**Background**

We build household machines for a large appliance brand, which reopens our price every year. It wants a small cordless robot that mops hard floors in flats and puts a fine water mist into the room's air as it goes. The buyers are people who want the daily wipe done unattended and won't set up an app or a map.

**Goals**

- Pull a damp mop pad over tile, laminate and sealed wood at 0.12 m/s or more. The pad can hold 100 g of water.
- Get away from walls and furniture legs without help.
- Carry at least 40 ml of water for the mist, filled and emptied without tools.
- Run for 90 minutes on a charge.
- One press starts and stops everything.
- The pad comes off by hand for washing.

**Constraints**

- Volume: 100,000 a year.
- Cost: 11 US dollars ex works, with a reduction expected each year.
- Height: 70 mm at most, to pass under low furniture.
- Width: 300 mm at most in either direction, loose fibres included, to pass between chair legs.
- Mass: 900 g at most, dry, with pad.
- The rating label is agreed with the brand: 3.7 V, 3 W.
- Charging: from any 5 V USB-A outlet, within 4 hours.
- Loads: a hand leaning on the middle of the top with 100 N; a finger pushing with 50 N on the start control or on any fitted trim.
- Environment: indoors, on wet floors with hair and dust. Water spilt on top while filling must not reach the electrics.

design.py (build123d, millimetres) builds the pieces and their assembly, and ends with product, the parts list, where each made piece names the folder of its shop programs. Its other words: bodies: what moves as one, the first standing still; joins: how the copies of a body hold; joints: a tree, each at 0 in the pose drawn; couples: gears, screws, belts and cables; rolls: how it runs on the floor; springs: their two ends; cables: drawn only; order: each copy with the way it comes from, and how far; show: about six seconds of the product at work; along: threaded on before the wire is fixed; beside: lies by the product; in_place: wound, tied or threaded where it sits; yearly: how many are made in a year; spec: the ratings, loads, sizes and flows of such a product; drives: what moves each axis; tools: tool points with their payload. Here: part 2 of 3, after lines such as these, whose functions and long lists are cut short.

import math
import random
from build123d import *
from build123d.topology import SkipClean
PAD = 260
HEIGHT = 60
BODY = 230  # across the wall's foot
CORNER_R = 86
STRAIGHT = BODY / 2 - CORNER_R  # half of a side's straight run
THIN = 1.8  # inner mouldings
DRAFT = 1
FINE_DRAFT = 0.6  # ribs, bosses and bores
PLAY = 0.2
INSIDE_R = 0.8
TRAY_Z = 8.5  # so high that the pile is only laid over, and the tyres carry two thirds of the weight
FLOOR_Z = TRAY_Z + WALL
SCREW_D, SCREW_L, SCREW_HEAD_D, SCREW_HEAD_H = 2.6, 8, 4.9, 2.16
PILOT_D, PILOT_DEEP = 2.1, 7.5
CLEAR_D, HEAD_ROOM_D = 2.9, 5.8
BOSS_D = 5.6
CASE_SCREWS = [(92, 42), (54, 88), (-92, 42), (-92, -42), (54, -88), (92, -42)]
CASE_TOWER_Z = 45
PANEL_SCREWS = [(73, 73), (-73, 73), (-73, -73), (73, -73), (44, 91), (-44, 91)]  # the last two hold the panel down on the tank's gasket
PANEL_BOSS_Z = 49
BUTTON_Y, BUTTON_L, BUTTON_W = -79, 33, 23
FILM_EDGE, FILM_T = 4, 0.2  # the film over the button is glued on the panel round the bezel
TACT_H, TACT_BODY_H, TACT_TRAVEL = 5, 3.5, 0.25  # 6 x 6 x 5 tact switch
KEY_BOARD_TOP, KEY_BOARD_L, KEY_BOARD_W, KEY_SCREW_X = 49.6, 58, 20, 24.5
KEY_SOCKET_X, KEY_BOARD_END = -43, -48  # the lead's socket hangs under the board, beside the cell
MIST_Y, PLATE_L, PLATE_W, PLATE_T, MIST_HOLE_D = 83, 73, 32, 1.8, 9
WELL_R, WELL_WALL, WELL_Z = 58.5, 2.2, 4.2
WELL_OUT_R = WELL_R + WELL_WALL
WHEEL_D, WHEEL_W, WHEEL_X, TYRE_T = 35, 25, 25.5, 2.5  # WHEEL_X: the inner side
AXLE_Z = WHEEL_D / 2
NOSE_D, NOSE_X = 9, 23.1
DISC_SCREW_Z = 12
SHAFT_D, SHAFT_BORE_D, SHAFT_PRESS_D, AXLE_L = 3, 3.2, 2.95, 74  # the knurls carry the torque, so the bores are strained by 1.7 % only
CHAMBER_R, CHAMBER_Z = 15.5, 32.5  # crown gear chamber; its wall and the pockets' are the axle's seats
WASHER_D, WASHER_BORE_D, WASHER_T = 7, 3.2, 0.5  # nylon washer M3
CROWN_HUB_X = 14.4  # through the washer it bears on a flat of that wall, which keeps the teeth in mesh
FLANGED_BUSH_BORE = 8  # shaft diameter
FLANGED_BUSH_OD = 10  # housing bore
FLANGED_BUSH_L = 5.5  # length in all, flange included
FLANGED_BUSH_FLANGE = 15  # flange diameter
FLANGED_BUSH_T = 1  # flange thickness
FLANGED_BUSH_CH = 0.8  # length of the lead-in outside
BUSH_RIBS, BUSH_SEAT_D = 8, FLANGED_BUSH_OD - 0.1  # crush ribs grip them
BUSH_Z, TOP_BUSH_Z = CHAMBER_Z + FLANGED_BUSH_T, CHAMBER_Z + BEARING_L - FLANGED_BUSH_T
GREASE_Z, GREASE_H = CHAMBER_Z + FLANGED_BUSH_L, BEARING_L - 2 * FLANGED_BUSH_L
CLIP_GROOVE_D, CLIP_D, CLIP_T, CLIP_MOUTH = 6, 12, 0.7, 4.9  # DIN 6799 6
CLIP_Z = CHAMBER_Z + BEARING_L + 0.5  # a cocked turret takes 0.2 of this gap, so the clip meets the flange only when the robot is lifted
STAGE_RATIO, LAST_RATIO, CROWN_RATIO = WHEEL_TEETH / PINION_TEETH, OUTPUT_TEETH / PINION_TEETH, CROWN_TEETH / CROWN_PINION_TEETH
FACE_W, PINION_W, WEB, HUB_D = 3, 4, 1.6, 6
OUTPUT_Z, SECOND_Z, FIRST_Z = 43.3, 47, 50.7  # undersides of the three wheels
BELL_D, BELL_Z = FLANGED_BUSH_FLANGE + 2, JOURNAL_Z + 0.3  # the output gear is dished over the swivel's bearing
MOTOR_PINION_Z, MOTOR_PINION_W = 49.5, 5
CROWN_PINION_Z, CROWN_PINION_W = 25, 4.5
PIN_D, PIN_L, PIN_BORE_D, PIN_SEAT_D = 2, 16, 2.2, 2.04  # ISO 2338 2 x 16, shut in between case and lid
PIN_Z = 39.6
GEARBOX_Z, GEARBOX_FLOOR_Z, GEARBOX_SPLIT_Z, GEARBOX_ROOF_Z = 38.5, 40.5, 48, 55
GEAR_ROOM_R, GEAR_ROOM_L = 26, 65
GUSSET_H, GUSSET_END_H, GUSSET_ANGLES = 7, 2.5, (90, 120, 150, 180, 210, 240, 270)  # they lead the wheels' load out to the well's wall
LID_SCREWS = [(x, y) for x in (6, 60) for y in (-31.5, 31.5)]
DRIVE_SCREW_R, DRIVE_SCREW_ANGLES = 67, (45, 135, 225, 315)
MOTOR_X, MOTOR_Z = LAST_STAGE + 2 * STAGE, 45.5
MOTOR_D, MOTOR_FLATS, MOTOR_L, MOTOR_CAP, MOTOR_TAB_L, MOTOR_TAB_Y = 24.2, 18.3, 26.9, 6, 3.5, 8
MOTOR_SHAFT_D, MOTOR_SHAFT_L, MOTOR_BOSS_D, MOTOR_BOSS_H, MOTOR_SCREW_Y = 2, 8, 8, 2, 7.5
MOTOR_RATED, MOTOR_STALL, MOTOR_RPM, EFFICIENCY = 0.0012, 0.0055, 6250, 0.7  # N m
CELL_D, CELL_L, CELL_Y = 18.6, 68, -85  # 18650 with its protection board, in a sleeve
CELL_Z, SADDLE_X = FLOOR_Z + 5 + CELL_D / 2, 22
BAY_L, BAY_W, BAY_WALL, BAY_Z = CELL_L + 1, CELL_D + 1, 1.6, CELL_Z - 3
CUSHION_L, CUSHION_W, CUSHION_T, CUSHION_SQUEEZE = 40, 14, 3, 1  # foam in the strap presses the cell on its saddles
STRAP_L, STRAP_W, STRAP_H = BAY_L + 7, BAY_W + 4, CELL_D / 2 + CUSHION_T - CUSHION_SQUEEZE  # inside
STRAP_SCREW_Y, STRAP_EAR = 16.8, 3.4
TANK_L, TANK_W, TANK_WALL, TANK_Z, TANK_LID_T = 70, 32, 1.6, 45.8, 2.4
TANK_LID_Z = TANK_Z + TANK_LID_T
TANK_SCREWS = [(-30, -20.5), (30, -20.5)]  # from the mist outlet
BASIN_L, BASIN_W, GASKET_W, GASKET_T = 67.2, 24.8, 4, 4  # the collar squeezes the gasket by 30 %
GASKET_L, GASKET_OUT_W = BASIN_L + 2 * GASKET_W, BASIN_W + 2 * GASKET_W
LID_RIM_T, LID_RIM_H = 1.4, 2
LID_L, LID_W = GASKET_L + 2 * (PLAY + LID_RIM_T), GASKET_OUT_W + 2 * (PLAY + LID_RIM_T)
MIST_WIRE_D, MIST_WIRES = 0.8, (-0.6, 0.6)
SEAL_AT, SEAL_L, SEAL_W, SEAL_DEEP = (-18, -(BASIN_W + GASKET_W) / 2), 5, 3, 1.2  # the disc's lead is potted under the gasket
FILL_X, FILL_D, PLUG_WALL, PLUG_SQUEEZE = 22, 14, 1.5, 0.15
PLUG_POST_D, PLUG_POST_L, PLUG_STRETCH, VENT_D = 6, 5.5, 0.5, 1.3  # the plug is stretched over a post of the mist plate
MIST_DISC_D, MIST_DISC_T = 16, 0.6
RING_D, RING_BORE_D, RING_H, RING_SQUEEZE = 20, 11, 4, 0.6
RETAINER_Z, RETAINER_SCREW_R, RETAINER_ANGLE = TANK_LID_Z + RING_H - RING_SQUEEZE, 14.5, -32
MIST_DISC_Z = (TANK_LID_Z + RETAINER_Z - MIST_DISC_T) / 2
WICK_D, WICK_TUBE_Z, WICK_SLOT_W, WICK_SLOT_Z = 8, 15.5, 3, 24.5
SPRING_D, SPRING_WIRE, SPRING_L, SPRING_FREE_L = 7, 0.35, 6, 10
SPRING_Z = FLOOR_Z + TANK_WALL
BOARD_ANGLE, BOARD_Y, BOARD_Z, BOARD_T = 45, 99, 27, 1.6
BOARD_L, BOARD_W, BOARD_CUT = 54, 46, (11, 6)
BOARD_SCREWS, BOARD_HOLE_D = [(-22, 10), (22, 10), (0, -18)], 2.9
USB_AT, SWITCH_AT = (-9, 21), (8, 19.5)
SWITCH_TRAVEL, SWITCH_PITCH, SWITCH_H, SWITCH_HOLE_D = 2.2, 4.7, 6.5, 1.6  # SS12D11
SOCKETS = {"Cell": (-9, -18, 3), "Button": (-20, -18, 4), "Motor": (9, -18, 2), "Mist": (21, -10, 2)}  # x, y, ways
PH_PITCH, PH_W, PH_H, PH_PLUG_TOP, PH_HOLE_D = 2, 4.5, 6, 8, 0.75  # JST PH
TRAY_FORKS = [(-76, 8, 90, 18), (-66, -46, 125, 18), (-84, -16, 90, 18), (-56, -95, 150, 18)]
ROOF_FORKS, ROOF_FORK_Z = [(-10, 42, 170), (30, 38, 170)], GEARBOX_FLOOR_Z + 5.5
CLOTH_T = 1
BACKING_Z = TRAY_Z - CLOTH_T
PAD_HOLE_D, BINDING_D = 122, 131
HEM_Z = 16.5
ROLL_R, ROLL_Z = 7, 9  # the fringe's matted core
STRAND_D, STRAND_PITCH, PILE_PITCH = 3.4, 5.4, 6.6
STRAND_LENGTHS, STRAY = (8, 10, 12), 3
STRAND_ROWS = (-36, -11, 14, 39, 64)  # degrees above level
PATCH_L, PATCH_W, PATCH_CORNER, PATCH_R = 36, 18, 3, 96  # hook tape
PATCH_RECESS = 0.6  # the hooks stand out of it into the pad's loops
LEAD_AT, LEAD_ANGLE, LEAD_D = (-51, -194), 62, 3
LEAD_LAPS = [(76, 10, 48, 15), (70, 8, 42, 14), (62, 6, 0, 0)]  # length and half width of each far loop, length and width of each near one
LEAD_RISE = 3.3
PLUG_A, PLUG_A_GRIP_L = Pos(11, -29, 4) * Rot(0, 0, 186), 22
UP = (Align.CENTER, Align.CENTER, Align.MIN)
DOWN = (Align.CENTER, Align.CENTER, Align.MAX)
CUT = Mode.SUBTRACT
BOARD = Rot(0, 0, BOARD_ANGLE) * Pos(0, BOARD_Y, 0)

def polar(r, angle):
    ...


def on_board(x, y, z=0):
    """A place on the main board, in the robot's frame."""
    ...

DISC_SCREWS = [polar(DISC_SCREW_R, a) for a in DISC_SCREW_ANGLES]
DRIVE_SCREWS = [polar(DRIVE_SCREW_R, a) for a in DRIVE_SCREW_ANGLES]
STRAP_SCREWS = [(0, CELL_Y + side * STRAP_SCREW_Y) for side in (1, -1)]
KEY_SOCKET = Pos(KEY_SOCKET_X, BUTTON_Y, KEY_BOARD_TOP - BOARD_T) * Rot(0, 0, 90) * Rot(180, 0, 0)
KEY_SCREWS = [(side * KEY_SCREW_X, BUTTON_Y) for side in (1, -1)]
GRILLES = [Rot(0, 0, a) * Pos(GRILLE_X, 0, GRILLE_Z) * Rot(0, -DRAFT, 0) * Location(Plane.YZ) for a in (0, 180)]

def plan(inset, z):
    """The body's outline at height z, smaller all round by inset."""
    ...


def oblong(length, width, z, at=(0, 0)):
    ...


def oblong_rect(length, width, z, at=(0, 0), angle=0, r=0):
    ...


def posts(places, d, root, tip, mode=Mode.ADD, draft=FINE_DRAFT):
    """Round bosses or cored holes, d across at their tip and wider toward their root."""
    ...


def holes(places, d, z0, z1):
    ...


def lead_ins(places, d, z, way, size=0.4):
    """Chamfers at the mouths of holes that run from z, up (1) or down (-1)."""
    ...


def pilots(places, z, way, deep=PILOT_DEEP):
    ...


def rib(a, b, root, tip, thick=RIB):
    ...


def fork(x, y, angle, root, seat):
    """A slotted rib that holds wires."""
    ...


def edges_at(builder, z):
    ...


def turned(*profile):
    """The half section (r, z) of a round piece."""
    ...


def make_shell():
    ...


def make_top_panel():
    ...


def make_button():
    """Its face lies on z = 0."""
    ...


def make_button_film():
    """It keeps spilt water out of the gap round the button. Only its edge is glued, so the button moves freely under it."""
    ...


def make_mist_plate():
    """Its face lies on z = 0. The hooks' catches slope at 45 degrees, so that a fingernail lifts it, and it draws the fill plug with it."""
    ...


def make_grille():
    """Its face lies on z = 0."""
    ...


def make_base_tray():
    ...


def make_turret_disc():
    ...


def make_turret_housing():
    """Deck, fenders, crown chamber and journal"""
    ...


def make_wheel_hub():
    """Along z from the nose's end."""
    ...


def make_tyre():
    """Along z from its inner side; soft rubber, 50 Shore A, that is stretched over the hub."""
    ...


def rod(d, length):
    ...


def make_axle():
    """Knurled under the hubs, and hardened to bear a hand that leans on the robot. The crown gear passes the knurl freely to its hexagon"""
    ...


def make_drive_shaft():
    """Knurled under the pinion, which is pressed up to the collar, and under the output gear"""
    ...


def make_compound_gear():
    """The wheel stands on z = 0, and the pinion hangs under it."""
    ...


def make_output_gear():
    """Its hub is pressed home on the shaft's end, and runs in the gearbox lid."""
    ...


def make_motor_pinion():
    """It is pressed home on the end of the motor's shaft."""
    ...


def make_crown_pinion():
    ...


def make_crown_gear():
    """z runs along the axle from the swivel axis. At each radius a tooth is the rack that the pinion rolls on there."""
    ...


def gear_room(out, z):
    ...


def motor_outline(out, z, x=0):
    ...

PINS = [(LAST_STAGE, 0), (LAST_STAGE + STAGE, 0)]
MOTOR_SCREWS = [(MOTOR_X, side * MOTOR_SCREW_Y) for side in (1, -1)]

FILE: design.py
def make_gearbox_case():
    """It roofs the turret well, and carries the swivel's bearing and the motor."""
    floor = GEARBOX_FLOOR_Z
    with BuildPart() as case:
        with BuildSketch(Plane.XY.offset(GEARBOX_Z)):
            Circle(WELL_OUT_R)
            with Locations((GEAR_ROOM_L / 2, 0)):
                SlotOverall(GEAR_ROOM_L + 2 * (GEAR_ROOM_R + THIN + 1), 2 * (GEAR_ROOM_R + THIN + 1))
            with PolarLocations(DRIVE_SCREW_R - 4, len(DRIVE_SCREWS), DRIVE_SCREW_ANGLES[0]):
                SlotCenterToCenter(8, 9)
            with Locations(*[(x - 5, y * 0.9) for x, y in LID_SCREWS[2:]]):
                RectangleRounded(19, 14, 4)
        extrude(amount=floor - GEARBOX_Z)
        revolve(turned((WELL_R - 1.6, GEARBOX_Z), (WELL_R - PLAY, GEARBOX_Z), (WELL_R - PLAY, GEARBOX_Z - 1.2), (WELL_R - 0.6, GEARBOX_Z - 2), (WELL_R - 1.6, GEARBOX_Z - 2)), Axis.Z)
        for angle in GUSSET_ANGLES:
            rib(polar(GEAR_ROOM_R + 0.5, angle), polar(WELL_R, angle), floor, floor + GUSSET_H, THIN)
        revolve(turned((GEAR_ROOM_R + 6, floor + GUSSET_H), (WELL_OUT_R, floor + GUSSET_H), (WELL_OUT_R, floor + GUSSET_END_H)), Axis.Z, mode=CUT)
        for x, y, angle in ROOF_FORKS:
            fork(x, y, angle, floor, ROOF_FORK_Z)
        extrude(gear_room(THIN, floor), GEARBOX_SPLIT_Z - floor, taper=DRAFT)
        extrude(gear_room(0, GEARBOX_SPLIT_Z), floor - GEARBOX_SPLIT_Z, taper=DRAFT, mode=CUT)
        posts(LID_SCREWS, BOSS_D, floor, GEARBOX_SPLIT_Z, draft=DRAFT)
        for x, y in LID_SCREWS:
            rib((x, y), (x, math.copysign(GEAR_ROOM_R + 1, y)), floor, GEARBOX_SPLIT_Z - 1)
        pilots(LID_SCREWS, GEARBOX_SPLIT_Z, -1)
        holes(DRIVE_SCREWS, CLEAR_D, GEARBOX_Z, floor)
        # seat of the swivel's bushes; the robot's weight presses it on the lower one's flange
        posts([(0, 0)], FLANGED_BUSH_OD + 4, GEARBOX_Z, BUSH_Z)
        posts([(0, 0)], FLANGED_BUSH_OD + 4, floor, TOP_BUSH_Z)
        for mouth in (BUSH_Z, TOP_BUSH_Z):
            posts([(0, 0)], FLANGED_BUSH_OD + PLAY, mouth, floor, CUT)
        with BuildSketch(Plane.XY.offset(BUSH_Z)):
            with PolarLocations(FLANGED_BUSH_OD / 2, BUSH_RIBS):
                Rectangle(1, 1.6)
        extrude(amount=TOP_BUSH_Z - BUSH_Z)
        for mouth in (BUSH_Z, TOP_BUSH_Z):
            posts([(0, 0)], BUSH_SEAT_D - 0.08, mouth, floor, CUT)
        lead_ins([(0, 0)], BUSH_SEAT_D, BUSH_Z, 1)
        lead_ins([(0, 0)], BUSH_SEAT_D, TOP_BUSH_Z, -1)
        # the compound gears stand on these
        for at, z in zip(PINS, (SECOND_Z, FIRST_Z)):
            posts([at], 4.6, floor, z - PINION_W - 0.1)
            holes([at], PIN_SEAT_D, PIN_Z, z)
            lead_ins([at], PIN_SEAT_D, z - PINION_W - 0.1, -1, 0.3)
        # motor socket
        extrude(motor_outline(THIN + 0.3, floor, MOTOR_X), MOTOR_Z + THIN - floor, taper=DRAFT)
        extrude(motor_outline(0.3, GEARBOX_Z, MOTOR_X), MOTOR_Z - GEARBOX_Z, taper=DRAFT, mode=CUT)
        holes([(MOTOR_X, 0)], MOTOR_BOSS_D + 0.1, MOTOR_Z, MOTOR_Z + THIN)
        holes(MOTOR_SCREWS, 2.3, MOTOR_Z, MOTOR_Z + THIN)
    return case.part


def make_gearbox_lid():
    top, pin_top = GEARBOX_ROOF_Z + THIN, PIN_Z + PIN_L + 0.15
    with BuildPart() as lid:
        extrude(gear_room(THIN, GEARBOX_SPLIT_Z), top - GEARBOX_SPLIT_Z, taper=DRAFT)
        fillet(lid.edges().group_by(Axis.Z)[-1], 2)
        for x, y in LID_SCREWS:
            extrude(oblong_rect(7, 11, GEARBOX_SPLIT_Z, (x, y - math.copysign(2, y)), r=3), THIN)
        extrude(gear_room(0, GEARBOX_SPLIT_Z), GEARBOX_ROOF_Z - GEARBOX_SPLIT_Z, taper=DRAFT, mode=CUT)
        holes(LID_SCREWS, CLEAR_D, GEARBOX_SPLIT_Z, top)
        for at, bore, z, end in (((0, 0), HUB_D + PLAY, BELL_Z + WEB + PLAY, top), (PINS[0], PIN_SEAT_D, SECOND_Z + FACE_W, pin_top), (PINS[1], PIN_SEAT_D, FIRST_Z + FACE_W, pin_top)):
            posts([at], bore + 3, GEARBOX_ROOF_Z, z + 0.3)
            holes([at], bore, z, end)
            lead_ins([at], bore, z + 0.3, 1)
    return lid.part


def make_cell_strap():
    """A channel over the whole cell and its bay, which sheds drips from the button. Its origin lies on the cell's axis, which runs along x."""
    with BuildPart() as strap:
        extrude(oblong_rect(STRAP_L, STRAP_W + 2 * BAY_WALL, 0), STRAP_H + BAY_WALL, taper=DRAFT)
        fillet(strap.edges().group_by(Axis.Z)[-1].filter_by(Axis.X), BAY_WALL + INSIDE_R)
        extrude(oblong_rect(4 * STRAP_EAR, 2 * (STRAP_SCREW_Y + STRAP_EAR), 0, r=2), THIN)
        extrude(oblong_rect(2 * STRAP_L, STRAP_W, 0), STRAP_H, taper=DRAFT, mode=CUT)
        fillet(edges_at(strap, STRAP_H).filter_by(Axis.X), INSIDE_R)
        holes([(0, STRAP_SCREW_Y), (0, -STRAP_SCREW_Y)], CLEAR_D, 0, THIN)
    return strap.part


def make_cell_cushion():
    with BuildPart() as cushion:
        extrude(oblong_rect(CUSHION_L, CUSHION_W, 0, r=2), CUSHION_T)
    return cushion.part


# ---------------------------------------------------------------- mist unit, about the mist outlet

RETAINER_SCREWS = [polar(side * RETAINER_SCREW_R, RETAINER_ANGLE) for side in (1, -1)]


def make_tank():
    with BuildPart() as tank:
        extrude(oblong(TANK_L, TANK_W, TANK_Z), FLOOR_Z - TANK_Z, taper=DRAFT)
        fillet(tank.edges().group_by(Axis.Z)[0], 2)
        extrude(oblong(TANK_L - 2 * TANK_WALL, TANK_W - 2 * TANK_WALL, TANK_Z), SPRING_Z - TANK_Z, taper=DRAFT, mode=CUT)
        fillet(tank.faces().filter_by(Plane.XY).sort_by(Axis.Z)[1].edges(), 0.8)
        for angle in (0, 90):  # a cross centres the spring
            rib(polar(2.7, angle), polar(-2.7, angle), SPRING_Z, SPRING_Z + 2, 1)
    return tank.part


def wick_bore():
    with BuildPart(mode=Mode.PRIVATE) as bore:
        posts([(0, 0)], WICK_D + 0.4, TANK_LID_Z, WICK_TUBE_Z)
    return bore.part


def make_tank_lid():
    """Hot-plate welded on the tank's rim, and located by its spigot. The wick's tube is slotted, so that no trapped air keeps the wick's foot dry."""
    inner = TANK_L - 2 * TANK_WALL - 0.1, TANK_W - 2 * TANK_WALL - 0.1
    with BuildPart() as lid:
        with BuildSketch(Plane.XY.offset(TANK_Z)):
            SlotOverall(LID_L, LID_W)
            for x, y in TANK_SCREWS:
                SlotCenterPoint((x * 0.9, y * 0.75), (x, y), 8)
        extrude(amount=TANK_LID_T, taper=2 * DRAFT)
        # a rim locates the gasket, and the disc's lead leaves under it in a groove with a pocket for the sealant
        extrude(oblong(LID_L - 0.4, LID_W - 0.4, TANK_LID_Z), LID_RIM_H, taper=2 * DRAFT)
        extrude(oblong(LID_L - 2 * LID_RIM_T, LID_W - 2 * LID_RIM_T, TANK_LID_Z), LID_RIM_H, mode=CUT)
        extrude(oblong_rect(SEAL_L / 2, 3 * GASKET_W, TANK_LID_Z - SEAL_DEEP, SEAL_AT), SEAL_DEEP + LID_RIM_H, mode=CUT)
        extrude(oblong_rect(SEAL_L, SEAL_W, TANK_LID_Z - SEAL_DEEP, SEAL_AT), SEAL_DEEP, mode=CUT)
        extrude(oblong(*inner, TANK_Z), -2.5, taper=DRAFT)
        extrude(oblong(inner[0] - 2.8, inner[1] - 2.8, TANK_Z), -2.5, mode=CUT)
        posts([(0, 0)], RING_D + 4.2, TANK_LID_Z, RETAINER_Z)
        posts(RETAINER_SCREWS, BOSS_D + 1, TANK_LID_Z, RETAINER_Z, draft=DRAFT)
        posts(RETAINER_SCREWS, BOSS_D - 0.6, TANK_Z, RETAINER_Z - PILOT_DEEP - 1.2)
        posts([(0, 0)], RING_D + 1.2, RETAINER_Z, TANK_LID_Z, CUT, DRAFT)
        extrude(oblong_rect(6, 4, RETAINER_Z, (-RING_D / 2 - 1, 0)), TANK_LID_Z - RETAINER_Z, taper=DRAFT, mode=CUT)  # way for the disc's lead
        pilots(RETAINER_SCREWS, RETAINER_Z, -1)
        posts([(0, 0)], WICK_D + 3.2, TANK_Z, WICK_TUBE_Z)
        add(wick_bore(), mode=CUT)
        extrude(oblong_rect(WICK_SLOT_W, 2 * WICK_D, WICK_TUBE_Z), WICK_SLOT_Z - WICK_TUBE_Z, taper=FINE_DRAFT, mode=CUT)
        holes([(FILL_X, 0)], FILL_D, TANK_Z, TANK_LID_Z)
        lead_ins([(FILL_X, 0)], FILL_D, TANK_LID_Z, -1, 0.5)
        holes(TANK_SCREWS, CLEAR_D, TANK_Z, TANK_LID_Z)
    return lid.part


def make_tank_gasket():
    """Closed-cell foam, between the lid and the hatch's collar."""
    with BuildPart() as gasket:
        extrude(oblong(GASKET_L, GASKET_OUT_W, 0), GASKET_T)
        extrude(oblong(BASIN_L, BASIN_W, 0), GASKET_T, mode=CUT)
    return gasket.part


def make_lead_sealant():
    with BuildPart() as sealant:
        Box(SEAL_L, SEAL_W, SEAL_DEEP)
        with Locations(*[(x, 0) for x in MIST_WIRES]):
            Cylinder(MIST_WIRE_D / 2, SEAL_W, rotation=(90, 0, 0), mode=CUT)
    return sealant.part


def make_disc_retainer():
    """It squeezes the disc's ring, and leads the mist up to the plate. With it off, the disc is laid aside on its lead, and the wick springs up to be changed."""
    top = HEIGHT - PLATE_T - 0.3 - RETAINER_Z
    with BuildPart() as retainer:
        with BuildSketch():
            Circle(RING_D / 2 + 1.8)
            SlotCenterToCenter(2 * RETAINER_SCREW_R, 7, rotation=RETAINER_ANGLE)
        extrude(amount=THIN)
        posts([(0, 0)], MIST_HOLE_D + 3.4, THIN, top, draft=DRAFT)
        posts([(0, 0)], MIST_HOLE_D + 0.4, 0, top, CUT, DRAFT)
        holes(RETAINER_SCREWS, CLEAR_D, 0, THIN)
    return retainer.part


def make_fill_plug():
    """Its flange lies on z = 0. The sleeve grips the mist plate's post four times as hard as the skirt grips the tank, and bends to find the hole."""
    r, bore, top, foot = FILL_D / 2 + PLUG_SQUEEZE, PLUG_POST_D / 2 - PLUG_STRETCH, HEIGHT - PLATE_T - TANK_LID_Z, -TANK_LID_T - 1.2
    with BuildPart() as plug:
        revolve(turned((0, PLUG_WALL), (bore, PLUG_WALL), (bore, top - 0.5), (bore + 0.5, top), (bore + PLUG_WALL, top), (bore + PLUG_WALL, PLUG_WALL),
                       (r + 1.2, PLUG_WALL), (r + 1.2, 0), (r, 0), (r, -TANK_LID_T), (r - 0.9, foot), (r - PLUG_WALL, foot), (r - PLUG_WALL, 0), (0, 0)), Axis.Z)
        holes([((bore + r) / 2, 0)], VENT_D, 0, PLUG_WALL)  # it lets air in from the basin as the water goes
    return plug.part


def make_mist_disc():
    with BuildPart() as disc:
        Cylinder(MIST_DISC_D / 2, MIST_DISC_T, align=UP)
    return disc.part


def make_disc_ring():
    """As squeezed; its groove takes the disc's edge."""
    high, low = RING_H - RING_SQUEEZE, MIST_DISC_Z - TANK_LID_Z
    with BuildPart() as ring:
        Cylinder(RING_D / 2, high, align=UP)
        holes([(0, 0)], RING_BORE_D, 0, high)
        holes([(0, 0)], MIST_DISC_D, low, low + MIST_DISC_T)
        extrude(oblong_rect(3, 3, low - 0.4, (-RING_D / 2 + 0.8, 0)), MIST_DISC_T + 0.8, mode=CUT)  # the lead comes in here, to joints that the disc's maker pots
    return ring.part


def make_wick():
    with BuildPart() as wick:
        Cylinder(WICK_D / 2, MIST_DISC_Z - SPRING_Z - SPRING_L, align=UP)
    return wick.part


def make_wick_spring():
    with BuildPart() as spring:
        Cylinder(SPRING_D / 2, SPRING_L, align=UP)
        Cylinder(SPRING_D / 2 - SPRING_WIRE, SPRING_L, align=UP, mode=CUT)
    return spring.part


# ---------------------------------------------------------------- electrics

def ph_pins(ways):
    return [((k - (ways - 1) / 2) * PH_PITCH, 0) for k in range(ways)]


BOARD_OUTLINE = [(side * x, y) for side in (1, -1) for x, y in
                 [(BOARD_L / 2, -BOARD_W / 2), (BOARD_L / 2, BOARD_W / 2 - BOARD_CUT[1]), (BOARD_L / 2 - BOARD_CUT[0], BOARD_W / 2)][::side]]
KEY_BOARD_OUTLINE = [(x, side * KEY_BOARD_W / 2) for x, side in ((KEY_BOARD_END, -1), (KEY_BOARD_L / 2, -1), (KEY_BOARD_L / 2, 1), (KEY_BOARD_END, 1))]
SWITCH_PINS = [(k * SWITCH_PITCH, 0) for k in (-1, 0, 1)]


def make_main_board():
    with BuildPart() as board:
        with BuildSketch():
            Polygon(*BOARD_OUTLINE, align=None)
        extrude(amount=BOARD_T)
        holes(BOARD_SCREWS, BOARD_HOLE_D, 0, BOARD_T)
        holes([(x + dx, y) for x, y, ways in SOCKETS.values() for dx, _ in ph_pins(ways)], PH_HOLE_D, 0, BOARD_T)
        holes([(SWITCH_AT[0] + dx, SWITCH_AT[1]) for dx, _ in SWITCH_PINS], SWITCH_HOLE_D, 0, BOARD_T)
    return board.part


def make_button_board():
    with BuildPart() as board:
        with BuildSketch():
            Polygon(*KEY_BOARD_OUTLINE, align=None)
        extrude(amount=BOARD_T)
        holes([(KEY_SCREW_X, 0), (-KEY_SCREW_X, 0)], BOARD_HOLE_D, 0, BOARD_T)
        holes([(KEY_SOCKET_X, y) for y, _ in ph_pins(4)], PH_HOLE_D, 0, BOARD_T)
    return board.part


def make_ph_socket(ways):
    """JST PH, top entry; the slot in its front wall keys the plug."""
    length = (ways - 1) * PH_PITCH + 3.9
    with BuildPart() as socket:
        with Locations((0, -0.55)):
            Box(length, PH_W, PH_H, align=UP)
            with Locations((0, 0, 1.5)):
                Box(length - 1, PH_W - 1, PH_H, align=UP, mode=CUT)
        with Locations((0, 1.5, 2.5)):
            Box(length - 4.6, 1, PH_H, align=UP, mode=CUT)
        posts(ph_pins(ways), 0.5, -3.2, 5, draft=0)
    return socket.part


def make_ph_plug(ways):
    length = (ways - 1) * PH_PITCH + 3.9
    with BuildPart() as plug:
        with Locations((0, -0.55, 1.5)):
            Box(length - 1, PH_W - 1, PH_PLUG_TOP - 1.5, align=UP)
        with Locations((0, -0.55, PH_PLUG_TOP)):
            Box(length, PH_W, 1, align=DOWN)
        with Locations((0, 1.4, 3)):
            Box(length - 4.8, 0.6, PH_PLUG_TOP - 3, align=UP)
        holes(ph_pins(ways), 0.5, 1.5, 5.5)
    return plug.part


def make_usb_socket():
    """USB micro-B receptacle, mouth 6.9 x 1.85 toward +y."""
    with BuildPart() as socket:
        Box(7.5, 5, 2.45, align=UP)
        with BuildSketch(Plane.XZ.offset(-2.5)):
            Polygon((-3.45, 2.15), (-3.45, 1.05), (-2.7, 0.3), (2.7, 0.3), (3.45, 1.05), (3.45, 2.15), align=None)
        extrude(amount=3.6, mode=CUT)
        with Locations((0, 0.2, 1.55)):
            Box(5, 3, 0.6)
    return socket.part


def make_switch_body():
    with BuildPart() as body:
        Box(12.7, 6.6, SWITCH_H, align=UP)
        with Locations((0, 3.3, SWITCH_H / 2)):
            Box(3 + SWITCH_TRAVEL, 4, 3.1, mode=CUT)
        posts(SWITCH_PINS, 1.2, -3.2, 0, draft=0)
    return body.part


def make_switch_lever():
    with BuildPart() as lever:
        with Locations((SWITCH_TRAVEL / 2, 1.35, SWITCH_H / 2)):
            Box(3, 8, 3, align=(Align.CENTER, Align.MIN, Align.CENTER))
    return lever.part


def make_tact_body():
    with BuildPart() as body:
        Box(6, 6, TACT_BODY_H, align=UP)
        with GridLocations(7.4, 4.5, 2, 2):
            Box(1.6, 0.7, 0.3, align=UP)
        holes([(0, 0)], 3.7, TACT_BODY_H - 1.3, TACT_BODY_H)
    return body.part


def make_tact_plunger():
    with BuildPart() as plunger:
        posts([(0, 0)], 3.5, TACT_BODY_H - 0.8, TACT_H, draft=0)
        chamfer(plunger.edges().group_by(Axis.Z)[-1], 0.15)
    return plunger.part


def make_motor():
    """Its front lies on z = 0, with two M2 threads."""
    with BuildPart() as motor:
        extrude(motor_outline(0, 0), MOTOR_CAP - MOTOR_L)
        fillet(motor.edges().group_by(Axis.Z)[-1], 0.9)
        extrude(motor_outline(-0.5, MOTOR_CAP - MOTOR_L), -MOTOR_CAP)
        posts([(0, 0)], MOTOR_BOSS_D, 0, MOTOR_BOSS_H, draft=0)
        posts([(0, 0)], MOTOR_BOSS_D, -MOTOR_L, -MOTOR_L - MOTOR_TAB_L / 2, draft=0)
        with Locations((0, MOTOR_TAB_Y, -MOTOR_L), (0, -MOTOR_TAB_Y, -MOTOR_L)):
            Box(2.4, 0.4, MOTOR_TAB_L, align=DOWN)
        holes([(0, 0)], MOTOR_SHAFT_D + 0.04, -3, MOTOR_BOSS_H)
        holes([(0, MOTOR_SCREW_Y), (0, -MOTOR_SCREW_Y)], 2, -4, 0)
    return motor.part


def make_motor_shaft():
    return rod(MOTOR_SHAFT_D, MOTOR_SHAFT_L + 2.9)


def make_cell():
    with BuildPart() as cell:
        Cylinder(CELL_D / 2, CELL_L)
        fillet(cell.edges().filter_by(GeomType.CIRCLE), 0.8)
    return cell.part


# ---------------------------------------------------------------- fasteners

def pan_screw(d, length, head_d, head_h, point):
    with BuildPart() as screw:
        revolve(turned((0, head_h), (head_d / 3, head_h), (head_d / 2, 0.55 * head_h), (head_d / 2, 0), (d / 2, 0), (d / 2, point - length),
                       (max(d / 2 - point / 2, 0.25), -length), (0, -length)), Axis.Z)
        with BuildSketch(Plane.XY.offset(head_h)):
            Rectangle(head_d / 2, d / 5)
            Rectangle(d / 5, head_d / 2)
        extrude(amount=-0.6 * head_h, mode=CUT)
    return screw.part


def make_tapping_screw():
    return pan_screw(SCREW_D, SCREW_L, SCREW_HEAD_D, SCREW_HEAD_H, 0.8 * SCREW_D)


def make_motor_screw():
    return pan_screw(2, 4, 4, 1.6, 0.25)


def make_gear_pin():
    return rod(PIN_D, PIN_L)


def make_flanged_bush_bush():
    with BuildPart() as bush:
        with Locations((0, 0, FLANGED_BUSH_T - FLANGED_BUSH_L)):
            Cylinder(FLANGED_BUSH_OD / 2, FLANGED_BUSH_L, align=(Align.CENTER, Align.CENTER, Align.MIN))
        chamfer(bush.edges().filter_by(GeomType.CIRCLE).sort_by(Axis.Z)[0], FLANGED_BUSH_CH, FLANGED_BUSH_CH * math.tan(math.radians(30)), reference=bush.faces().filter_by(GeomType.CYLINDER)[0])
        Cylinder(FLANGED_BUSH_FLANGE / 2, FLANGED_BUSH_T, align=(Align.CENTER, Align.CENTER, Align.MIN))
        Cylinder(FLANGED_BUSH_BORE / 2, 3 * FLANGED_BUSH_L, mode=Mode.SUBTRACT)
        rims = bush.edges().filter_by(GeomType.CIRCLE)
        chamfer(rims.group_by(Axis.Z)[-1].sort_by(SortBy.RADIUS)[0], 0.3 * FLANGED_BUSH_T)
        fillet(rims.group_by(Axis.Z)[-1].sort_by(SortBy.RADIUS)[-1], 0.2 * FLANGED_BUSH_T)
    return bush.part


def make_swivel_grease():
    with BuildPart() as grease:
        Cylinder(BUSH_SEAT_D / 2 - 0.05, GREASE_H, align=UP)
        holes([(0, 0)], FLANGED_BUSH_BORE, 0, GREASE_H)
    return grease.part


def make_thrust_washer():
    with BuildPart() as washer:
        Cylinder(WASHER_D / 2, WASHER_T, align=UP)
        holes([(0, 0)], WASHER_BORE_D, 0, WASHER_T)
    return washer.part


def make_clip():
    with BuildPart() as clip:
        with BuildSketch():
            Circle(CLIP_D / 2)
            Circle(CLIP_GROOVE_D / 2, mode=CUT)
            jaw = [(0, CLIP_MOUTH / 2), (-CLIP_D / 4, CLIP_MOUTH / 2), (-CLIP_D / 2, CLIP_GROOVE_D / 2)]
            Polygon(*jaw, *[(x, -y) for x, y in jaw[::-1]], align=None, mode=CUT)
        extrude(amount=CLIP_T)
    return clip.part


# ---------------------------------------------------------------- pad

def make_pad_backing():
    """Loop cloth, which the hook patches grip"""
    with BuildPart() as backing:
        extrude(plan(-CLOTH_T, 0), CLOTH_T)
        holes([(0, 0)], PAD_HOLE_D, 0, CLOTH_T)
    return backing.part


def make_pad_binding():
    with BuildPart() as binding:
        Cylinder(BINDING_D / 2, CLOTH_T, align=UP)
        holes([(0, 0)], PAD_HOLE_D, 0, CLOTH_T)
    return binding.part


def make_hook_patch():
    with BuildPart() as patch:
        extrude(oblong_rect(PATCH_W, PATCH_L, 0, r=PATCH_CORNER), CLOTH_T)
    return patch.part


def make_pad_hem():
    """Elastic tape that draws the fringe against the foot of the wall."""
    with BuildPart() as hem:
        extrude(plan(-CLOTH_T, TRAY_Z), HEM_Z - TRAY_Z)
        extrude(plan(0, TRAY_Z), FLOOR_Z - TRAY_Z, mode=CUT)
        extrude(plan(0, FLOOR_Z), HEM_Z - FLOOR_Z, taper=DRAFT, mode=CUT)
    return hem.part


def strand(length):
    r = STRAND_D / 2
    with BuildPart(mode=Mode.PRIVATE) as part:
        revolve(turned((0, 0), (r, 0), (r, length - 0.8 * r), (0.55 * r, length - 0.1 * r), (0, length)), Axis.Z)
    return part.part


def make_pad_pile():
    ground, lay, chance = BACKING_Z - CLOTH_T, 40, random.Random(1)
    root = ground - 0.2
    length = (root - 0.55 * STRAND_D / 2 * math.sin(math.radians(lay))) / math.cos(math.radians(lay)) + 0.05 * STRAND_D
    places, count = [], round(BODY / PILE_PITCH)
    for row in range(-count, count):
        for column in range(-count, count):
            x, y = (column + row % 2 / 2) * PILE_PITCH, row * PILE_PITCH * math.sin(math.radians(60))
            if math.hypot(x, y) > BINDING_D / 2 + 3 and math.hypot(max(abs(x) - STRAIGHT, 0), max(abs(y) - STRAIGHT, 0)) < CORNER_R - 4:
                places.append(Pos(x, y) * Rot(0, 0, math.degrees(math.atan2(y, x)) + chance.uniform(40, 80)))
    with BuildPart() as tuft:
        add(Pos(0, 0, root) * Rot(0, 180 - lay, 0) * Pos(0, 0, -2.5) * strand(length + 2.5))
        split(bisect_by=Plane.XY.offset(ground), keep=Keep.BOTTOM)
    with SkipClean(), BuildPart() as pile:
        extrude(plan(-CLOTH_T, ground), CLOTH_T)
        holes([(0, 0)], BINDING_D, ground, BACKING_Z)
        add([tuft.part.moved(place) for place in places])
    return pile.part


def make_pad_fringe():
    """Chenille that is turned up round the foot of the wall; no two strands lie alike."""
    chance, core = random.Random(3), CORNER_R + CLOTH_T
    side_run, reach = 2 * STRAIGHT + math.pi / 2 * core, (PAD - BODY) / 2 - CLOTH_T + STRAY
    count, laid, strands = round(4 * side_run / STRAND_PITCH), [], []
    kinds = {length: strand(length) for length in STRAND_LENGTHS}
    for k in range(count):
        near = [points for step, points in laid if min(k - step, count - k + step) < 4]
        for row, rise in enumerate(STRAND_ROWS):
            side, run = divmod((k + row % 2 / 2) * 4 * side_run / count, side_run)
            turn = math.degrees(max(run - 2 * STRAIGHT, 0) / core)
            foot = Rot(0, 0, 90 * side) * Pos(STRAIGHT, min(run - STRAIGHT, STRAIGHT), ROLL_Z) * Rot(0, 0, turn) * Pos(core, 0, 0) * Rot(0, 90 - rise, 0)
            for attempt in range(30):
                length = chance.choice(list(kinds))
                place = foot * Pos(0, 0, ROLL_R - 1.5) * Rot(chance.uniform(-35, 35) + 12 * math.sin(k / 4), chance.uniform(-16, 16), 0)
                points = [tuple((place * Pos(0, 0, 1.5 + (length - 2.5) * i / 5)).position) for i in range(6)]
                x, y, z = points[-1]
                out = math.hypot(max(abs(x) - STRAIGHT, 0), max(abs(y) - STRAIGHT, 0)) - core
                if STRAND_D / 2 < z < HEM_Z + 6 and 2 < out < reach - 1 and all(math.dist(p, q) > STRAND_D + 0.1 for other in near for p in points for q in other):
                    near.append(points)
                    laid.append((k, points))
                    strands.append(kinds[length].moved(place))
                    break
    with SkipClean(), BuildPart() as fringe:
        with BuildSketch(Plane.XZ):
            with Locations((STRAIGHT + core, ROLL_Z)):
                Circle(ROLL_R)
                Rectangle(2 * ROLL_R, 2 * ROLL_R, align=(Align.MAX, Align.CENTER), mode=CUT)
        sweep(path=plan(-CLOTH_T, ROLL_Z).wire())
        add(strands)
    return fringe.part

# ---------------------------------------------------------------- charging lead

def make_usb_lead():
    """USB-A to micro-B, hanked and tied as it is packed; the tie lies at the origin."""
    low, waist = LEAD_D / 2 + 1, 1.8
    way = [tuple((PLUG_A * Pos(0, 2, 0)).position), tuple((PLUG_A * Pos(0, -7, 0)).position)]
    for lap, (far, wide, near, span) in enumerate(LEAD_LAPS):
        z = low + lap * LEAD_RISE
        way += [(x, y, z) for x, y in ((waist, -6), (waist, 8), (wide, far - 2 * wide), (wide, far), (-wide, far), (-wide, far - 2 * wide), (-waist, 8), (-waist, -6))]
        if near:
            way += [(-span, 18 - near, z), (-span, -near, z), (-2, -near, z + LEAD_RISE), (-2, 18 - near, z + LEAD_RISE)]
    plug_b = Pos(-6, -19, z + 2) * Rot(0, 0, 175)
    way += [tuple((plug_b * Pos(0, y, 0)).position) for y in (-5, 2)]
    with BuildPart() as lead:
        with BuildLine() as cord:
            FilletPolyline(*way, radius=5.5)
        with BuildSketch(Plane(way[0], z_dir=Vector(way[1]) - Vector(way[0]))):
            Circle(LEAD_D / 2)
        sweep(path=cord.line)
        for place, grip, grip_l in ((PLUG_A, (16, 8), PLUG_A_GRIP_L), (plug_b, (10, 6), 15)):
            nose = Plane(place * Rot(-90, 0, 0))
            with BuildSketch(nose.offset(-1)):
                Circle(LEAD_D - 0.3)
            extrude(amount=6)
            with BuildSketch(nose.offset(5)):
                RectangleRounded(*grip, 1.5)
            extrude(amount=grip_l)
        with BuildSketch(nose.offset(5 + grip_l)):
            RectangleRounded(6.85, 1.8, 0.5)  # micro-B shell
        extrude(amount=6)
        with BuildSketch(Plane.XZ):
            with Locations((0, low + LEAD_RISE)):
                RectangleRounded(2 * waist + LEAD_D + 1.6, 2 * (low + LEAD_RISE), 2)
        extrude(amount=0.8, both=True)
        with BuildLine() as tail:
            ThreePointArc((waist + LEAD_D / 2, 0, z - 2), (12, 4, z - 2), (24, 5, z - 2))
        with BuildSketch(Plane(tail.line @ 0, z_dir=tail.line % 0)):
            Circle(0.6)
        sweep(path=tail.line)
    return lead.part


def make_usb_shell():
    """The metal of the USB-A plug, 12 x 4.5, along y."""
    with BuildPart() as metal:
        with BuildSketch(Plane.XZ):
            RectangleRounded(12, 4.5, 0.5)
            with Locations((0, 1)):
                Rectangle(11.4, 1.9, mode=CUT)
        extrude(amount=-12)
        with Locations((2.8, 6, 2.25), (-2.8, 6, 2.25)):
            Box(2.4, 2, 1, mode=CUT)
    return metal.part


if __name__ == "__main__":
    screw, pin, hub, tyre, grille, patch = make_tapping_screw(), make_gear_pin(), make_wheel_hub(), make_tyre(), make_grille(), make_hook_patch()
    motor_screw, compound, socket_2, plug_2 = make_motor_screw(), make_compound_gear(), make_ph_socket(2), make_ph_plug(2)
    bush, socket_4, plug_4 = make_flanged_bush_bush(), make_ph_socket(4), make_ph_plug(4)
    upward, mist, lead = Rot(180, 0, 0), Pos(0, MIST_Y, 0), Pos(*LEAD_AT) * Rot(0, 0, LEAD_ANGLE)
    sides = [Pos(0, 0, AXLE_Z) * Rot(0, 90 * side, 0) for side in (1, -1)]
    seats = {name: BOARD * Pos(x, y, BOARD_Z + BOARD_T) for name, (x, y, _) in SOCKETS.items()}
    assembly = Compound(children=[
        Pos() * make_base_tray(),  # Base tray-1
        Pos() * make_shell(),  # Shell-1
        Pos() * make_top_panel(),  # Top panel-1
        GRILLES[0] * grille,  # Grille-1
        GRILLES[1] * grille,  # Grille-2
        Pos(0, MIST_Y, HEIGHT) * make_mist_plate(),  # Mist plate-1
        Pos(0, BUTTON_Y, HEIGHT) * make_button(),  # Button-1
        Pos(0, BUTTON_Y, HEIGHT) * make_button_film(),  # Button film-1
        *[Pos(x, y, CASE_TOWER_Z - THIN) * upward * screw for x, y in CASE_SCREWS],  # Case screw
        *[Pos(x, y, PANEL_BOSS_Z - THIN) * upward * screw for x, y in PANEL_SCREWS],  # Panel screw
        Pos() * make_turret_housing(),  # Turret housing-1
        Pos() * make_turret_disc(),  # Turret disc-1
        *[Pos(x, y, DISC_SCREW_Z) * upward * screw for x, y in DISC_SCREWS],  # Disc screw
        Pos(0, 0, BUSH_Z) * upward * bush,  # Swivel bush-1
        Pos(0, 0, TOP_BUSH_Z) * bush,  # Swivel bush-2
        Pos(0, 0, GREASE_Z) * make_swivel_grease(),  # Swivel grease-1
        Pos(0, 0, CLIP_Z) * make_clip(),  # Turret clip-1
        sides[0] * Pos(0, 0, -AXLE_L / 2) * make_axle(),  # Axle-1
        sides[0] * Rot(0, 0, 180) * make_crown_gear(),  # Crown gear-1
        sides[0] * Pos(0, 0, CROWN_HUB_X) * make_thrust_washer(),  # Thrust washer-1
        *[side * Pos(0, 0, NOSE_X) * hub for side in sides],  # Wheel hub
        *[side * Pos(0, 0, WHEEL_X) * tyre for side in sides],  # Tyre
        Pos(0, 0, CROWN_PINION_Z) * make_drive_shaft(),  # Drive shaft-1
        Pos(0, 0, CROWN_PINION_Z) * Rot(0, 0, 180) * make_crown_pinion(),  # Crown pinion-1
        Pos(0, 0, OUTPUT_Z) * make_output_gear(),  # Output gear-1
        Pos(*PINS[0], SECOND_Z) * compound,  # Second gear-1
        Pos(*PINS[1], FIRST_Z) * compound,  # First gear-1
        *[Pos(x, y, PIN_Z) * pin for x, y in PINS],  # Gear pin
        Pos(MOTOR_X, 0, MOTOR_PINION_Z) * make_motor_pinion(),  # Motor pinion-1
        Pos(MOTOR_X, 0, MOTOR_Z) * make_motor(),  # Motor-1
        Pos(MOTOR_X, 0, MOTOR_Z - 2.9) * make_motor_shaft(),  # Motor shaft-1
        *[Pos(x, y, MOTOR_Z + THIN) * motor_screw for x, y in MOTOR_SCREWS],  # Motor screw
        Pos() * make_gearbox_case(),  # Gearbox case-1
        Pos() * make_gearbox_lid(),  # Gearbox lid-1
        *[Pos(x, y, GEARBOX_SPLIT_Z + THIN) * screw for x, y in LID_SCREWS],  # Lid screw
        *[Pos(x, y, GEARBOX_FLOOR_Z) * screw for x, y in DRIVE_SCREWS],  # Drive screw
        Pos(0, CELL_Y, CELL_Z + STRAP_H - CUSHION_T) * make_cell_cushion(),  # Cell cushion-1
        Pos(0, CELL_Y, CELL_Z) * Rot(0, 90, 0) * make_cell(),  # Cell-1
        Pos(0, CELL_Y, CELL_Z) * make_cell_strap(),  # Cell strap-1
        *[Pos(x, y, CELL_Z + THIN) * screw for x, y in STRAP_SCREWS],  # Strap screw
        mist * make_tank(),  # Tank-1
        mist * make_tank_lid(),  # Tank lid-1
        mist * Pos(*SEAL_AT, TANK_LID_Z - SEAL_DEEP / 2) * make_lead_sealant(),  # Lead sealant-1
        mist * Pos(0, 0, TANK_LID_Z) * make_tank_gasket(),  # Tank gasket-1
        *[mist * Pos(x, y, TANK_LID_Z) * screw for x, y in TANK_SCREWS],  # Tank screw
        mist * Pos(0, 0, SPRING_Z) * make_wick_spring(),  # Wick spring-1
        mist * Pos(0, 0, SPRING_Z + SPRING_L) * make_wick(),  # Wick-1
        mist * Pos(0, 0, TANK_LID_Z) * make_disc_ring(),  # Disc ring-1
        mist * Pos(0, 0, MIST_DISC_Z) * make_mist_disc(),  # Mist disc-1
        mist * Pos(0, 0, RETAINER_Z) * make_disc_retainer(),  # Disc retainer-1
        *[mist * Pos(x, y, RETAINER_Z + THIN) * screw for x, y in RETAINER_SCREWS],  # Retainer screw
        mist * Pos(FILL_X, 0, TANK_LID_Z) * make_fill_plug(),  # Fill plug-1
        BOARD * Pos(0, 0, BOARD_Z) * make_main_board(),  # Main board-1
        *[BOARD * Pos(x, y, BOARD_Z + BOARD_T) * screw for x, y in BOARD_SCREWS],  # Board screw
        BOARD * Pos(*USB_AT, BOARD_Z + BOARD_T) * make_usb_socket(),  # USB socket-1
        BOARD * Pos(*SWITCH_AT, BOARD_Z + BOARD_T) * make_switch_body(),  # Master switch-1
        BOARD * Pos(*SWITCH_AT, BOARD_Z + BOARD_T) * make_switch_lever(),  # Switch lever-1
        seats["Cell"] * make_ph_socket(3),  # Cell socket-1
        seats["Cell"] * make_ph_plug(3),  # Cell plug-1
        seats["Button"] * socket_4,  # Button socket-1
        seats["Button"] * plug_4,  # Button plug-1
        seats["Motor"] * socket_2,  # Motor socket-1
        seats["Motor"] * plug_2,  # Motor plug-1
        seats["Mist"] * socket_2,  # Mist socket-1
        seats["Mist"] * plug_2,  # Mist plug-1
        Pos(0, BUTTON_Y, KEY_BOARD_TOP - BOARD_T) * make_button_board(),  # Button board-1
        KEY_SOCKET * socket_4,  # Cover socket-1
        KEY_SOCKET * plug_4,  # Cover plug-1
        Pos(0, BUTTON_Y, KEY_BOARD_TOP) * make_tact_body(),  # Tact switch-1
        Pos(0, BUTTON_Y, KEY_BOARD_TOP) * make_tact_plunger(),  # Tact plunger-1
        *[Pos(x, y, KEY_BOARD_TOP - BOARD_T) * upward * screw for x, y in KEY_SCREWS],  # Button board screw
        *[Rot(0, 0, angle) * Pos(PATCH_R, 0, TRAY_Z + PATCH_RECESS - CLOTH_T) * patch for angle in DRIVE_SCREW_ANGLES],  # Hook patch
        Pos(0, 0, BACKING_Z) * make_pad_backing(),  # Pad backing-1
        Pos(0, 0, BACKING_Z - CLOTH_T) * make_pad_binding(),  # Pad binding-1
        Pos() * make_pad_pile(),  # Pad pile-1
        Pos() * make_pad_hem(),  # Pad hem-1
        Pos() * make_pad_fringe(),  # Pad fringe-1
        lead * make_usb_lead(),  # USB lead-1
        lead * PLUG_A * Pos(0, 5 + PLUG_A_GRIP_L, 0) * make_usb_shell(),  # USB shell-1
    ])


def made(name, material, finish, **more):
    return {name: {"folder": name.lower().replace(" ", "_"), "material": material, "finish": finish, **more}}


def bought(name, what, material, finish, grams, **more):
    return {name: {"bought": what, "material": material, "finish": finish, "grams": grams, **more}}


def copies(name, count):
    return [f"{name}-{k + 1}" for k in range(count)]


def put(names, way=None, travel=60):
    return {"put": [names] if isinstance(names, str) else names, **({"from": way, "travel": travel} if way else {})}


def harness(socket, colours, d, way, ends):
    """Wires from a plug, one above another along the way, each to its own last points."""
    x, y, ways = SOCKETS[socket]
    wires = []
    for k, ((dx, _), colour, end) in enumerate(zip(ph_pins(ways), colours, ends)):
        start = on_board(x + dx, y - 0.55, BOARD_Z + BOARD_T + PH_PLUG_TOP)
        points = [Vector(start), *[Vector(p) + Vector(0, 0, k * (d + 0.1)) for p in way], *map(Vector, end)]
        heads = [Vector(0, 0, 1), *[(b - p).normalized() + (p - a).normalized() for a, p, b in zip(points, points[1:], points[2:])], points[-1] - points[-2]]
        wires.append({"d": d, "finish": f"{colour} plastic", "through": [["frame", list(p), list(h.normalized())] for p, h in zip(points, heads)]})
    return wires


def in_fork(k):
    x, y, _, seat = TRAY_FORKS[k]
    return x, y, seat + 1


def mist_wire(x):
    """Through the sealant, and in a loop round the basin to the disc."""
    over, end = TANK_LID_Z + 1.5, MIST_DISC_Z + MIST_DISC_T / 2
    return [(SEAL_X + x - 1, SEAL_Y - 10, SEAL_Z - 1), *[(SEAL_X + x, SEAL_Y + y, SEAL_Z) for y in (-5, 0, 3.5)], (SEAL_X + x - 2, SEAL_Y + 8, over),
            (x - 28, MIST_Y - 1, over), (-26, MIST_Y + 6 - x, over), (x - 20, MIST_Y + 5 - x, over), (-15, MIST_Y - x, end), (-MIST_DISC_D / 2, MIST_Y - x, end)]


SCREWS = {"Case screw": CASE_SCREWS, "Panel screw": PANEL_SCREWS, "Disc screw": DISC_SCREWS, "Lid screw": LID_SCREWS, "Drive screw": DRIVE_SCREWS, "Strap screw": STRAP_SCREWS,
          "Tank screw": TANK_SCREWS, "Retainer screw": RETAINER_SCREWS, "Board screw": BOARD_SCREWS, "Button board screw": KEY_SCREWS}
screws = lambda name: copies(name, len(SCREWS[name]))
ABOVE, BELOW, RIGHT, LEFT = [0, 0, 1], [0, 0, -1], [1, 0, 0], [-1, 0, 0]
BLACK, RED, WHITE, POM = "#2c2d31 plastic", "#9c1f2b plastic", "white plastic", "acetal (POM)"
MOTOR = "small brushed DC motor 260, 3.7 V, 8000 rpm, with knurled shaft, suppression capacitor and lead"
MIST_DISC = "ultrasonic mist disc 16 mm, 108 kHz, 1.5 W, in its silicone ring"
TACT = "tactile switch 6 x 6 x 5, surface mount, 1.6 N"
SWITCH = "slide switch SS12D11, SPDT, right angle, 12.7 x 6.6, 3 A"
USB_LEAD = "USB-A to micro-B charging lead, 0.8 m"
CHENILLE = "microfibre chenille cloth, 3.4 mm strands, by the metre"
PILE = CHENILLE + "; damp, its pile bears 80 to 100 Pa when 6 to 7 mm high"
PLUGS = {**{name: ways for name, (_, _, ways) in SOCKETS.items()}, "Cover": 4}
RATIO = STAGE_RATIO ** 2 * LAST_RATIO
TAB_Z = MOTOR_Z - MOTOR_L - MOTOR_TAB_L + 1.2
SEAL_X, SEAL_Y, SEAL_Z = SEAL_AT[0], MIST_Y + SEAL_AT[1], TANK_LID_Z - SEAL_DEEP / 2
RUN = 160
RUN_TURN = math.degrees(RUN / AXLE_Z) * CROWN_RATIO  # of the shaft

product = {
    "name": "S3 floor mopping robot",
    "yearly": 100000,
    "pieces": {
        **made("Base tray", "ABS", "black plastic"), **made("Shell", "ABS", BLACK), **made("Top panel", "ABS", "#3a3c42 plastic"),
        **made("Grille", "ABS", RED), **made("Mist plate", "ABS", RED), **made("Button", "ABS", WHITE),
        **made("Turret housing", POM, "black plastic"), **made("Turret disc", "ABS", "black plastic"),
        **made("Wheel hub", POM, WHITE), **made("Tyre", "rubber NR", "black rubber"),
        **made("Axle", "stainless steel 420", "stainless steel"), **made("Drive shaft", "stainless steel 304", "stainless steel"),
        **made("Crown gear", POM, WHITE), **made("Crown pinion", "PA6", "#e6dfc8 plastic"), **made("Output gear", "PA6", "#e6dfc8 plastic"),
        **made("Second gear", POM, WHITE), **made("First gear", "PA6", "#e6dfc8 plastic"), **made("Motor pinion", POM, WHITE),
        **made("Gearbox case", "ABS", "black plastic"), **made("Gearbox lid", POM, "black plastic"), **made("Cell strap", "ABS", "black plastic"),
        **made("Tank", "PP", "#dfe4e6 plastic"), **made("Tank lid", "PP", "#dfe4e6 plastic"), **made("Disc retainer", "ABS", "black plastic"),
        **made("Cell cushion", "foam", "black foam"), **made("Tank gasket", "foam", "black foam"),
        **made("Fill plug", "silicone", "white rubber"), **made("Wick spring", "stainless steel 304", "stainless steel"),
        **made("Main board", "FR4", "green plastic"), **made("Button board", "FR4", "green plastic"),
        **made("Pad backing", "fabric", "light grey fabric"), **made("Pad binding", "fabric", "white fabric"), **made("Hook patch", "fabric", "black fabric"),
        **bought("Pad pile", PILE, "fabric", "#a3a2a6 fabric", 36), **bought("Pad fringe", CHENILLE + ", as a strip", "fabric", "#a3a2a6 fabric", 34),
        **bought("Pad hem", "knitted elastic tape 8 mm", "fabric", "#c4cad4 fabric", 4),
        **{name: {"bought": f"TAPPING {SCREW_D}x{SCREW_L}"} for name in SCREWS},
        "Motor screw": {"bought": "ISO7045 M2x4 with nylon locking patch"}, "Gear pin": {"bought": f"ISO2338 {PIN_D}x{PIN_L}"}, "Turret clip": {"bought": f"DIN6799 {CLIP_GROOVE_D}"},
        "Thrust washer": {"bought": "NYLON M3"},
        **bought("Swivel bush", "flanged plain bush 8 x 10 x 5.5, flange 15, plastic", "filled pa6 with solid lubricant", "dark grey plastic", 0.37),
        **bought("Swivel grease", "waterproof silicone grease, NLGI 2", "silicone", "white rubber", 0.1),
        **bought("Lead sealant", "neutral-cure silicone sealant", "silicone", "white rubber", 0.02),
        **bought("Button film", f"soft translucent polyurethane film {FILM_T} mm, die cut, with adhesive on its edge", "polyurethane rubber (TPU)", WHITE, 0.3),
        **bought("Motor", MOTOR, "steel", "zinc steel", 28,
                 threads=[{"male": False, "d": 2, "pitch": 0.4, "from": [0, y, 0], "to": [0, y, -4]} for _, y in MOTOR_SCREWS]),
        **bought("Motor shaft", MOTOR, "steel", "steel", 0.3),
        **bought("Cell", "lithium-ion cell 18650, 3.7 V 1500 mAh, with protection board and NTC thermistor", "steel", "#8a6fc0 plastic", 42),
        **bought("Mist disc", MIST_DISC, "stainless steel", "stainless steel", 0.6), **bought("Disc ring", MIST_DISC, "silicone", "white rubber", 0.8),
        **bought("Wick", "cotton humidifier wick 8 mm", "felt", "white felt", 0.4),
        **bought("Tact switch", TACT, "PA6", "black plastic", 0.25), **bought("Tact plunger", TACT, "POM", "grey plastic", 0.03),
        **bought("Master switch", SWITCH, "steel", "zinc steel", 1.2), **bought("Switch lever", SWITCH, "POM", "black plastic", 0.1),
        **bought("USB socket", "USB micro-B socket, surface mount, 5 V 1.8 A", "stainless steel", "stainless steel", 0.3),
        **{k: v for name, ways in PLUGS.items() for kind in ("socket", "plug")
           for k, v in bought(f"{name} {kind}", f"JST PH {kind}, {ways} ways, 2 A", "PA6", WHITE, 0.08 * ways).items()},
        **bought("USB lead", USB_LEAD, "PVC", WHITE, 15), **bought("USB shell", USB_LEAD, "steel", "nickel", 1),
    },
    "bodies": {
        "frame": ["Base tray-1"],
        "turret": ["Turret housing-1", "Turret disc-1", "Turret clip-1", *screws("Disc screw")],
        "wheels": ["Axle-1", "Crown gear-1", "Thrust washer-1", *copies("Wheel hub", 2), *copies("Tyre", 2)],
        "shaft": ["Drive shaft-1", "Crown pinion-1", "Output gear-1"],
        "second gear": ["Second gear-1"],
        "first gear": ["First gear-1"],
        "rotor": ["Motor shaft-1", "Motor pinion-1"],
        "button": ["Button-1", "Tact plunger-1"],  # the button only rests on the plunger, under its film
        "switch lever": ["Switch lever-1"],
    },
    "joins": [
        *[[grille, "Shell-1", "snap"] for grille in copies("Grille", 2)],
        ["Mist plate-1", "Top panel-1", "snap"], ["Fill plug-1", "Tank lid-1", "press"],  # a fingernail lifts both as one, with about 6 N, to fill or empty the tank
        ["Fill plug-1", "Mist plate-1", "press"],
        ["Crown gear-1", "Axle-1", "press"], *[[hub, "Axle-1", "press"] for hub in copies("Wheel hub", 2)],
        *[[tyre, hub, "press"] for tyre, hub in zip(copies("Tyre", 2), copies("Wheel hub", 2))],  # stretched on
        ["Crown pinion-1", "Drive shaft-1", "press"], ["Output gear-1", "Drive shaft-1", "press"], ["Motor pinion-1", "Motor shaft-1", "press"],
        *[[bush, "Gearbox case-1", "press"] for bush in copies("Swivel bush", 2)], ["Turret clip-1", "Turret housing-1", "snap"],
        ["Tank lid-1", "Tank-1", "weld"],  # on a hot plate, which melts 1 mm off the rim, so the tank hangs that much clear of the floor; drawn as moulded
        *[[f"{name}-1", "Main board-1", "solder"] for name in ("USB socket", "Master switch", *[f"{s} socket" for s in SOCKETS])],
        ["Tact switch-1", "Button board-1", "solder"], ["Cover socket-1", "Button board-1", "solder"],
        *[[f"{name} plug-1", f"{name} socket-1", "press"] for name in PLUGS],  # plugged in, with a friction lock
        *[[patch, "Base tray-1", "glue"] for patch in copies("Hook patch", 4)], ["Cell cushion-1", "Cell strap-1", "glue"],
        ["Button film-1", "Top panel-1", "glue"],
        *[[f"Pad {name}-1", "Pad backing-1", "sew"] for name in ("pile", "binding", "hem")], ["Pad fringe-1", "Pad hem-1", "sew"],
    ],
    # The crown pair is a differential. While the tyres grip, they hold the turret straight and the shaft rolls the wheels; when the
    # body is held up they slip at 4.4 N, and the shaft's 44 mN m carry the turret round. That push loads each bush with about 9 N, and
    # with 6.3 N on the flange the friction is 116 mN m times its coefficient: 12 greased (0.1), 23 dry (0.2).
    # The turret bears in the frame, but is listed on the shaft, which shares its axis: "swivel" is its angle to the shaft
    "joints": [
        {"name": "shaft", "type": "hinge", "on": "frame", "moves": "shaft", "at": [0, 0, OUTPUT_Z], "axis": ABOVE},
        {"name": "swivel", "type": "hinge", "on": "shaft", "moves": "turret", "at": [0, 0, CHAMBER_Z], "axis": ABOVE},
        {"name": "wheels", "type": "hinge", "on": "turret", "moves": "wheels", "at": [0, 0, AXLE_Z], "axis": RIGHT},
        {"name": "second gear", "type": "hinge", "on": "frame", "moves": "second gear", "at": [*PINS[0], SECOND_Z], "axis": ABOVE},
        {"name": "first gear", "type": "hinge", "on": "frame", "moves": "first gear", "at": [*PINS[1], FIRST_Z], "axis": ABOVE},
        {"name": "rotor", "type": "hinge", "on": "frame", "moves": "rotor", "at": [MOTOR_X, 0, MOTOR_Z], "axis": ABOVE},
        {"name": "button", "type": "slide", "on": "frame", "moves": "button", "at": [0, BUTTON_Y, HEIGHT], "axis": BELOW, "range": [0, TACT_TRAVEL]},
        {"name": "master switch", "type": "slide", "on": "frame", "moves": "switch lever", "at": on_board(*SWITCH_AT, BOARD_Z + BOARD_T + SWITCH_H / 2),
         "axis": [*polar(-1, BOARD_ANGLE), 0], "range": [0, SWITCH_TRAVEL]},
    ],
    "couples": [
        {"follows": "swivel", "drive": "wheels", "ratio": CROWN_RATIO, "between": ["Crown pinion-1", "Crown gear-1"]},
        {"follows": "second gear", "drive": "shaft", "ratio": -LAST_RATIO, "between": ["Second gear-1", "Output gear-1"]},
        {"follows": "first gear", "drive": "second gear", "ratio": -STAGE_RATIO, "between": ["First gear-1", "Second gear-1"]},
        {"follows": "rotor", "drive": "first gear", "ratio": -STAGE_RATIO, "between": ["Motor pinion-1", "First gear-1"]},
    ],
    # At the shaft. The crown pair makes it 54 mN m at the wheels, at 87 rpm. Of 9.3 N with a full tank the damp pile bears 2.7 to 3.4,
    # and at a friction of 0.5 to 0.8 it asks 24 to 48 mN m. The tyres bear 6.3 N: with the shaft's torque on the turret they need
    # a friction of 0.36 for the usual drag of 1.8 N. At 0.7 they slip at 77 mN m and 0.63 A, for the seconds that a turn takes.
    "drives": [{"joint": "shaft", "by": ["Motor-1", "Motor shaft-1"], "rated": round(MOTOR_RATED * RATIO * EFFICIENCY, 3),
                "peak": round(MOTOR_STALL * RATIO * EFFICIENCY, 3), "speed": round(6 * MOTOR_RPM / RATIO)}],
    "tools": [{"on": "Tank-1", "at": [0, MIST_Y, (SPRING_Z + TANK_Z) / 2], "payload_kg": 0.05},  # water in the tank, and in the wrung pad
              {"on": "Pad backing-1", "at": [0, 0, BACKING_Z], "payload_kg": 0.1}],
    "rolls": {"along": [0, -1, 0], "wheels": [["wheels", *copies("Tyre", 2)]]},
    "springs": [{"copy": "Wick spring-1", "from": ["frame", [0, MIST_Y, SPRING_Z]], "to": ["frame", [0, MIST_Y, SPRING_Z + SPRING_L]]}],
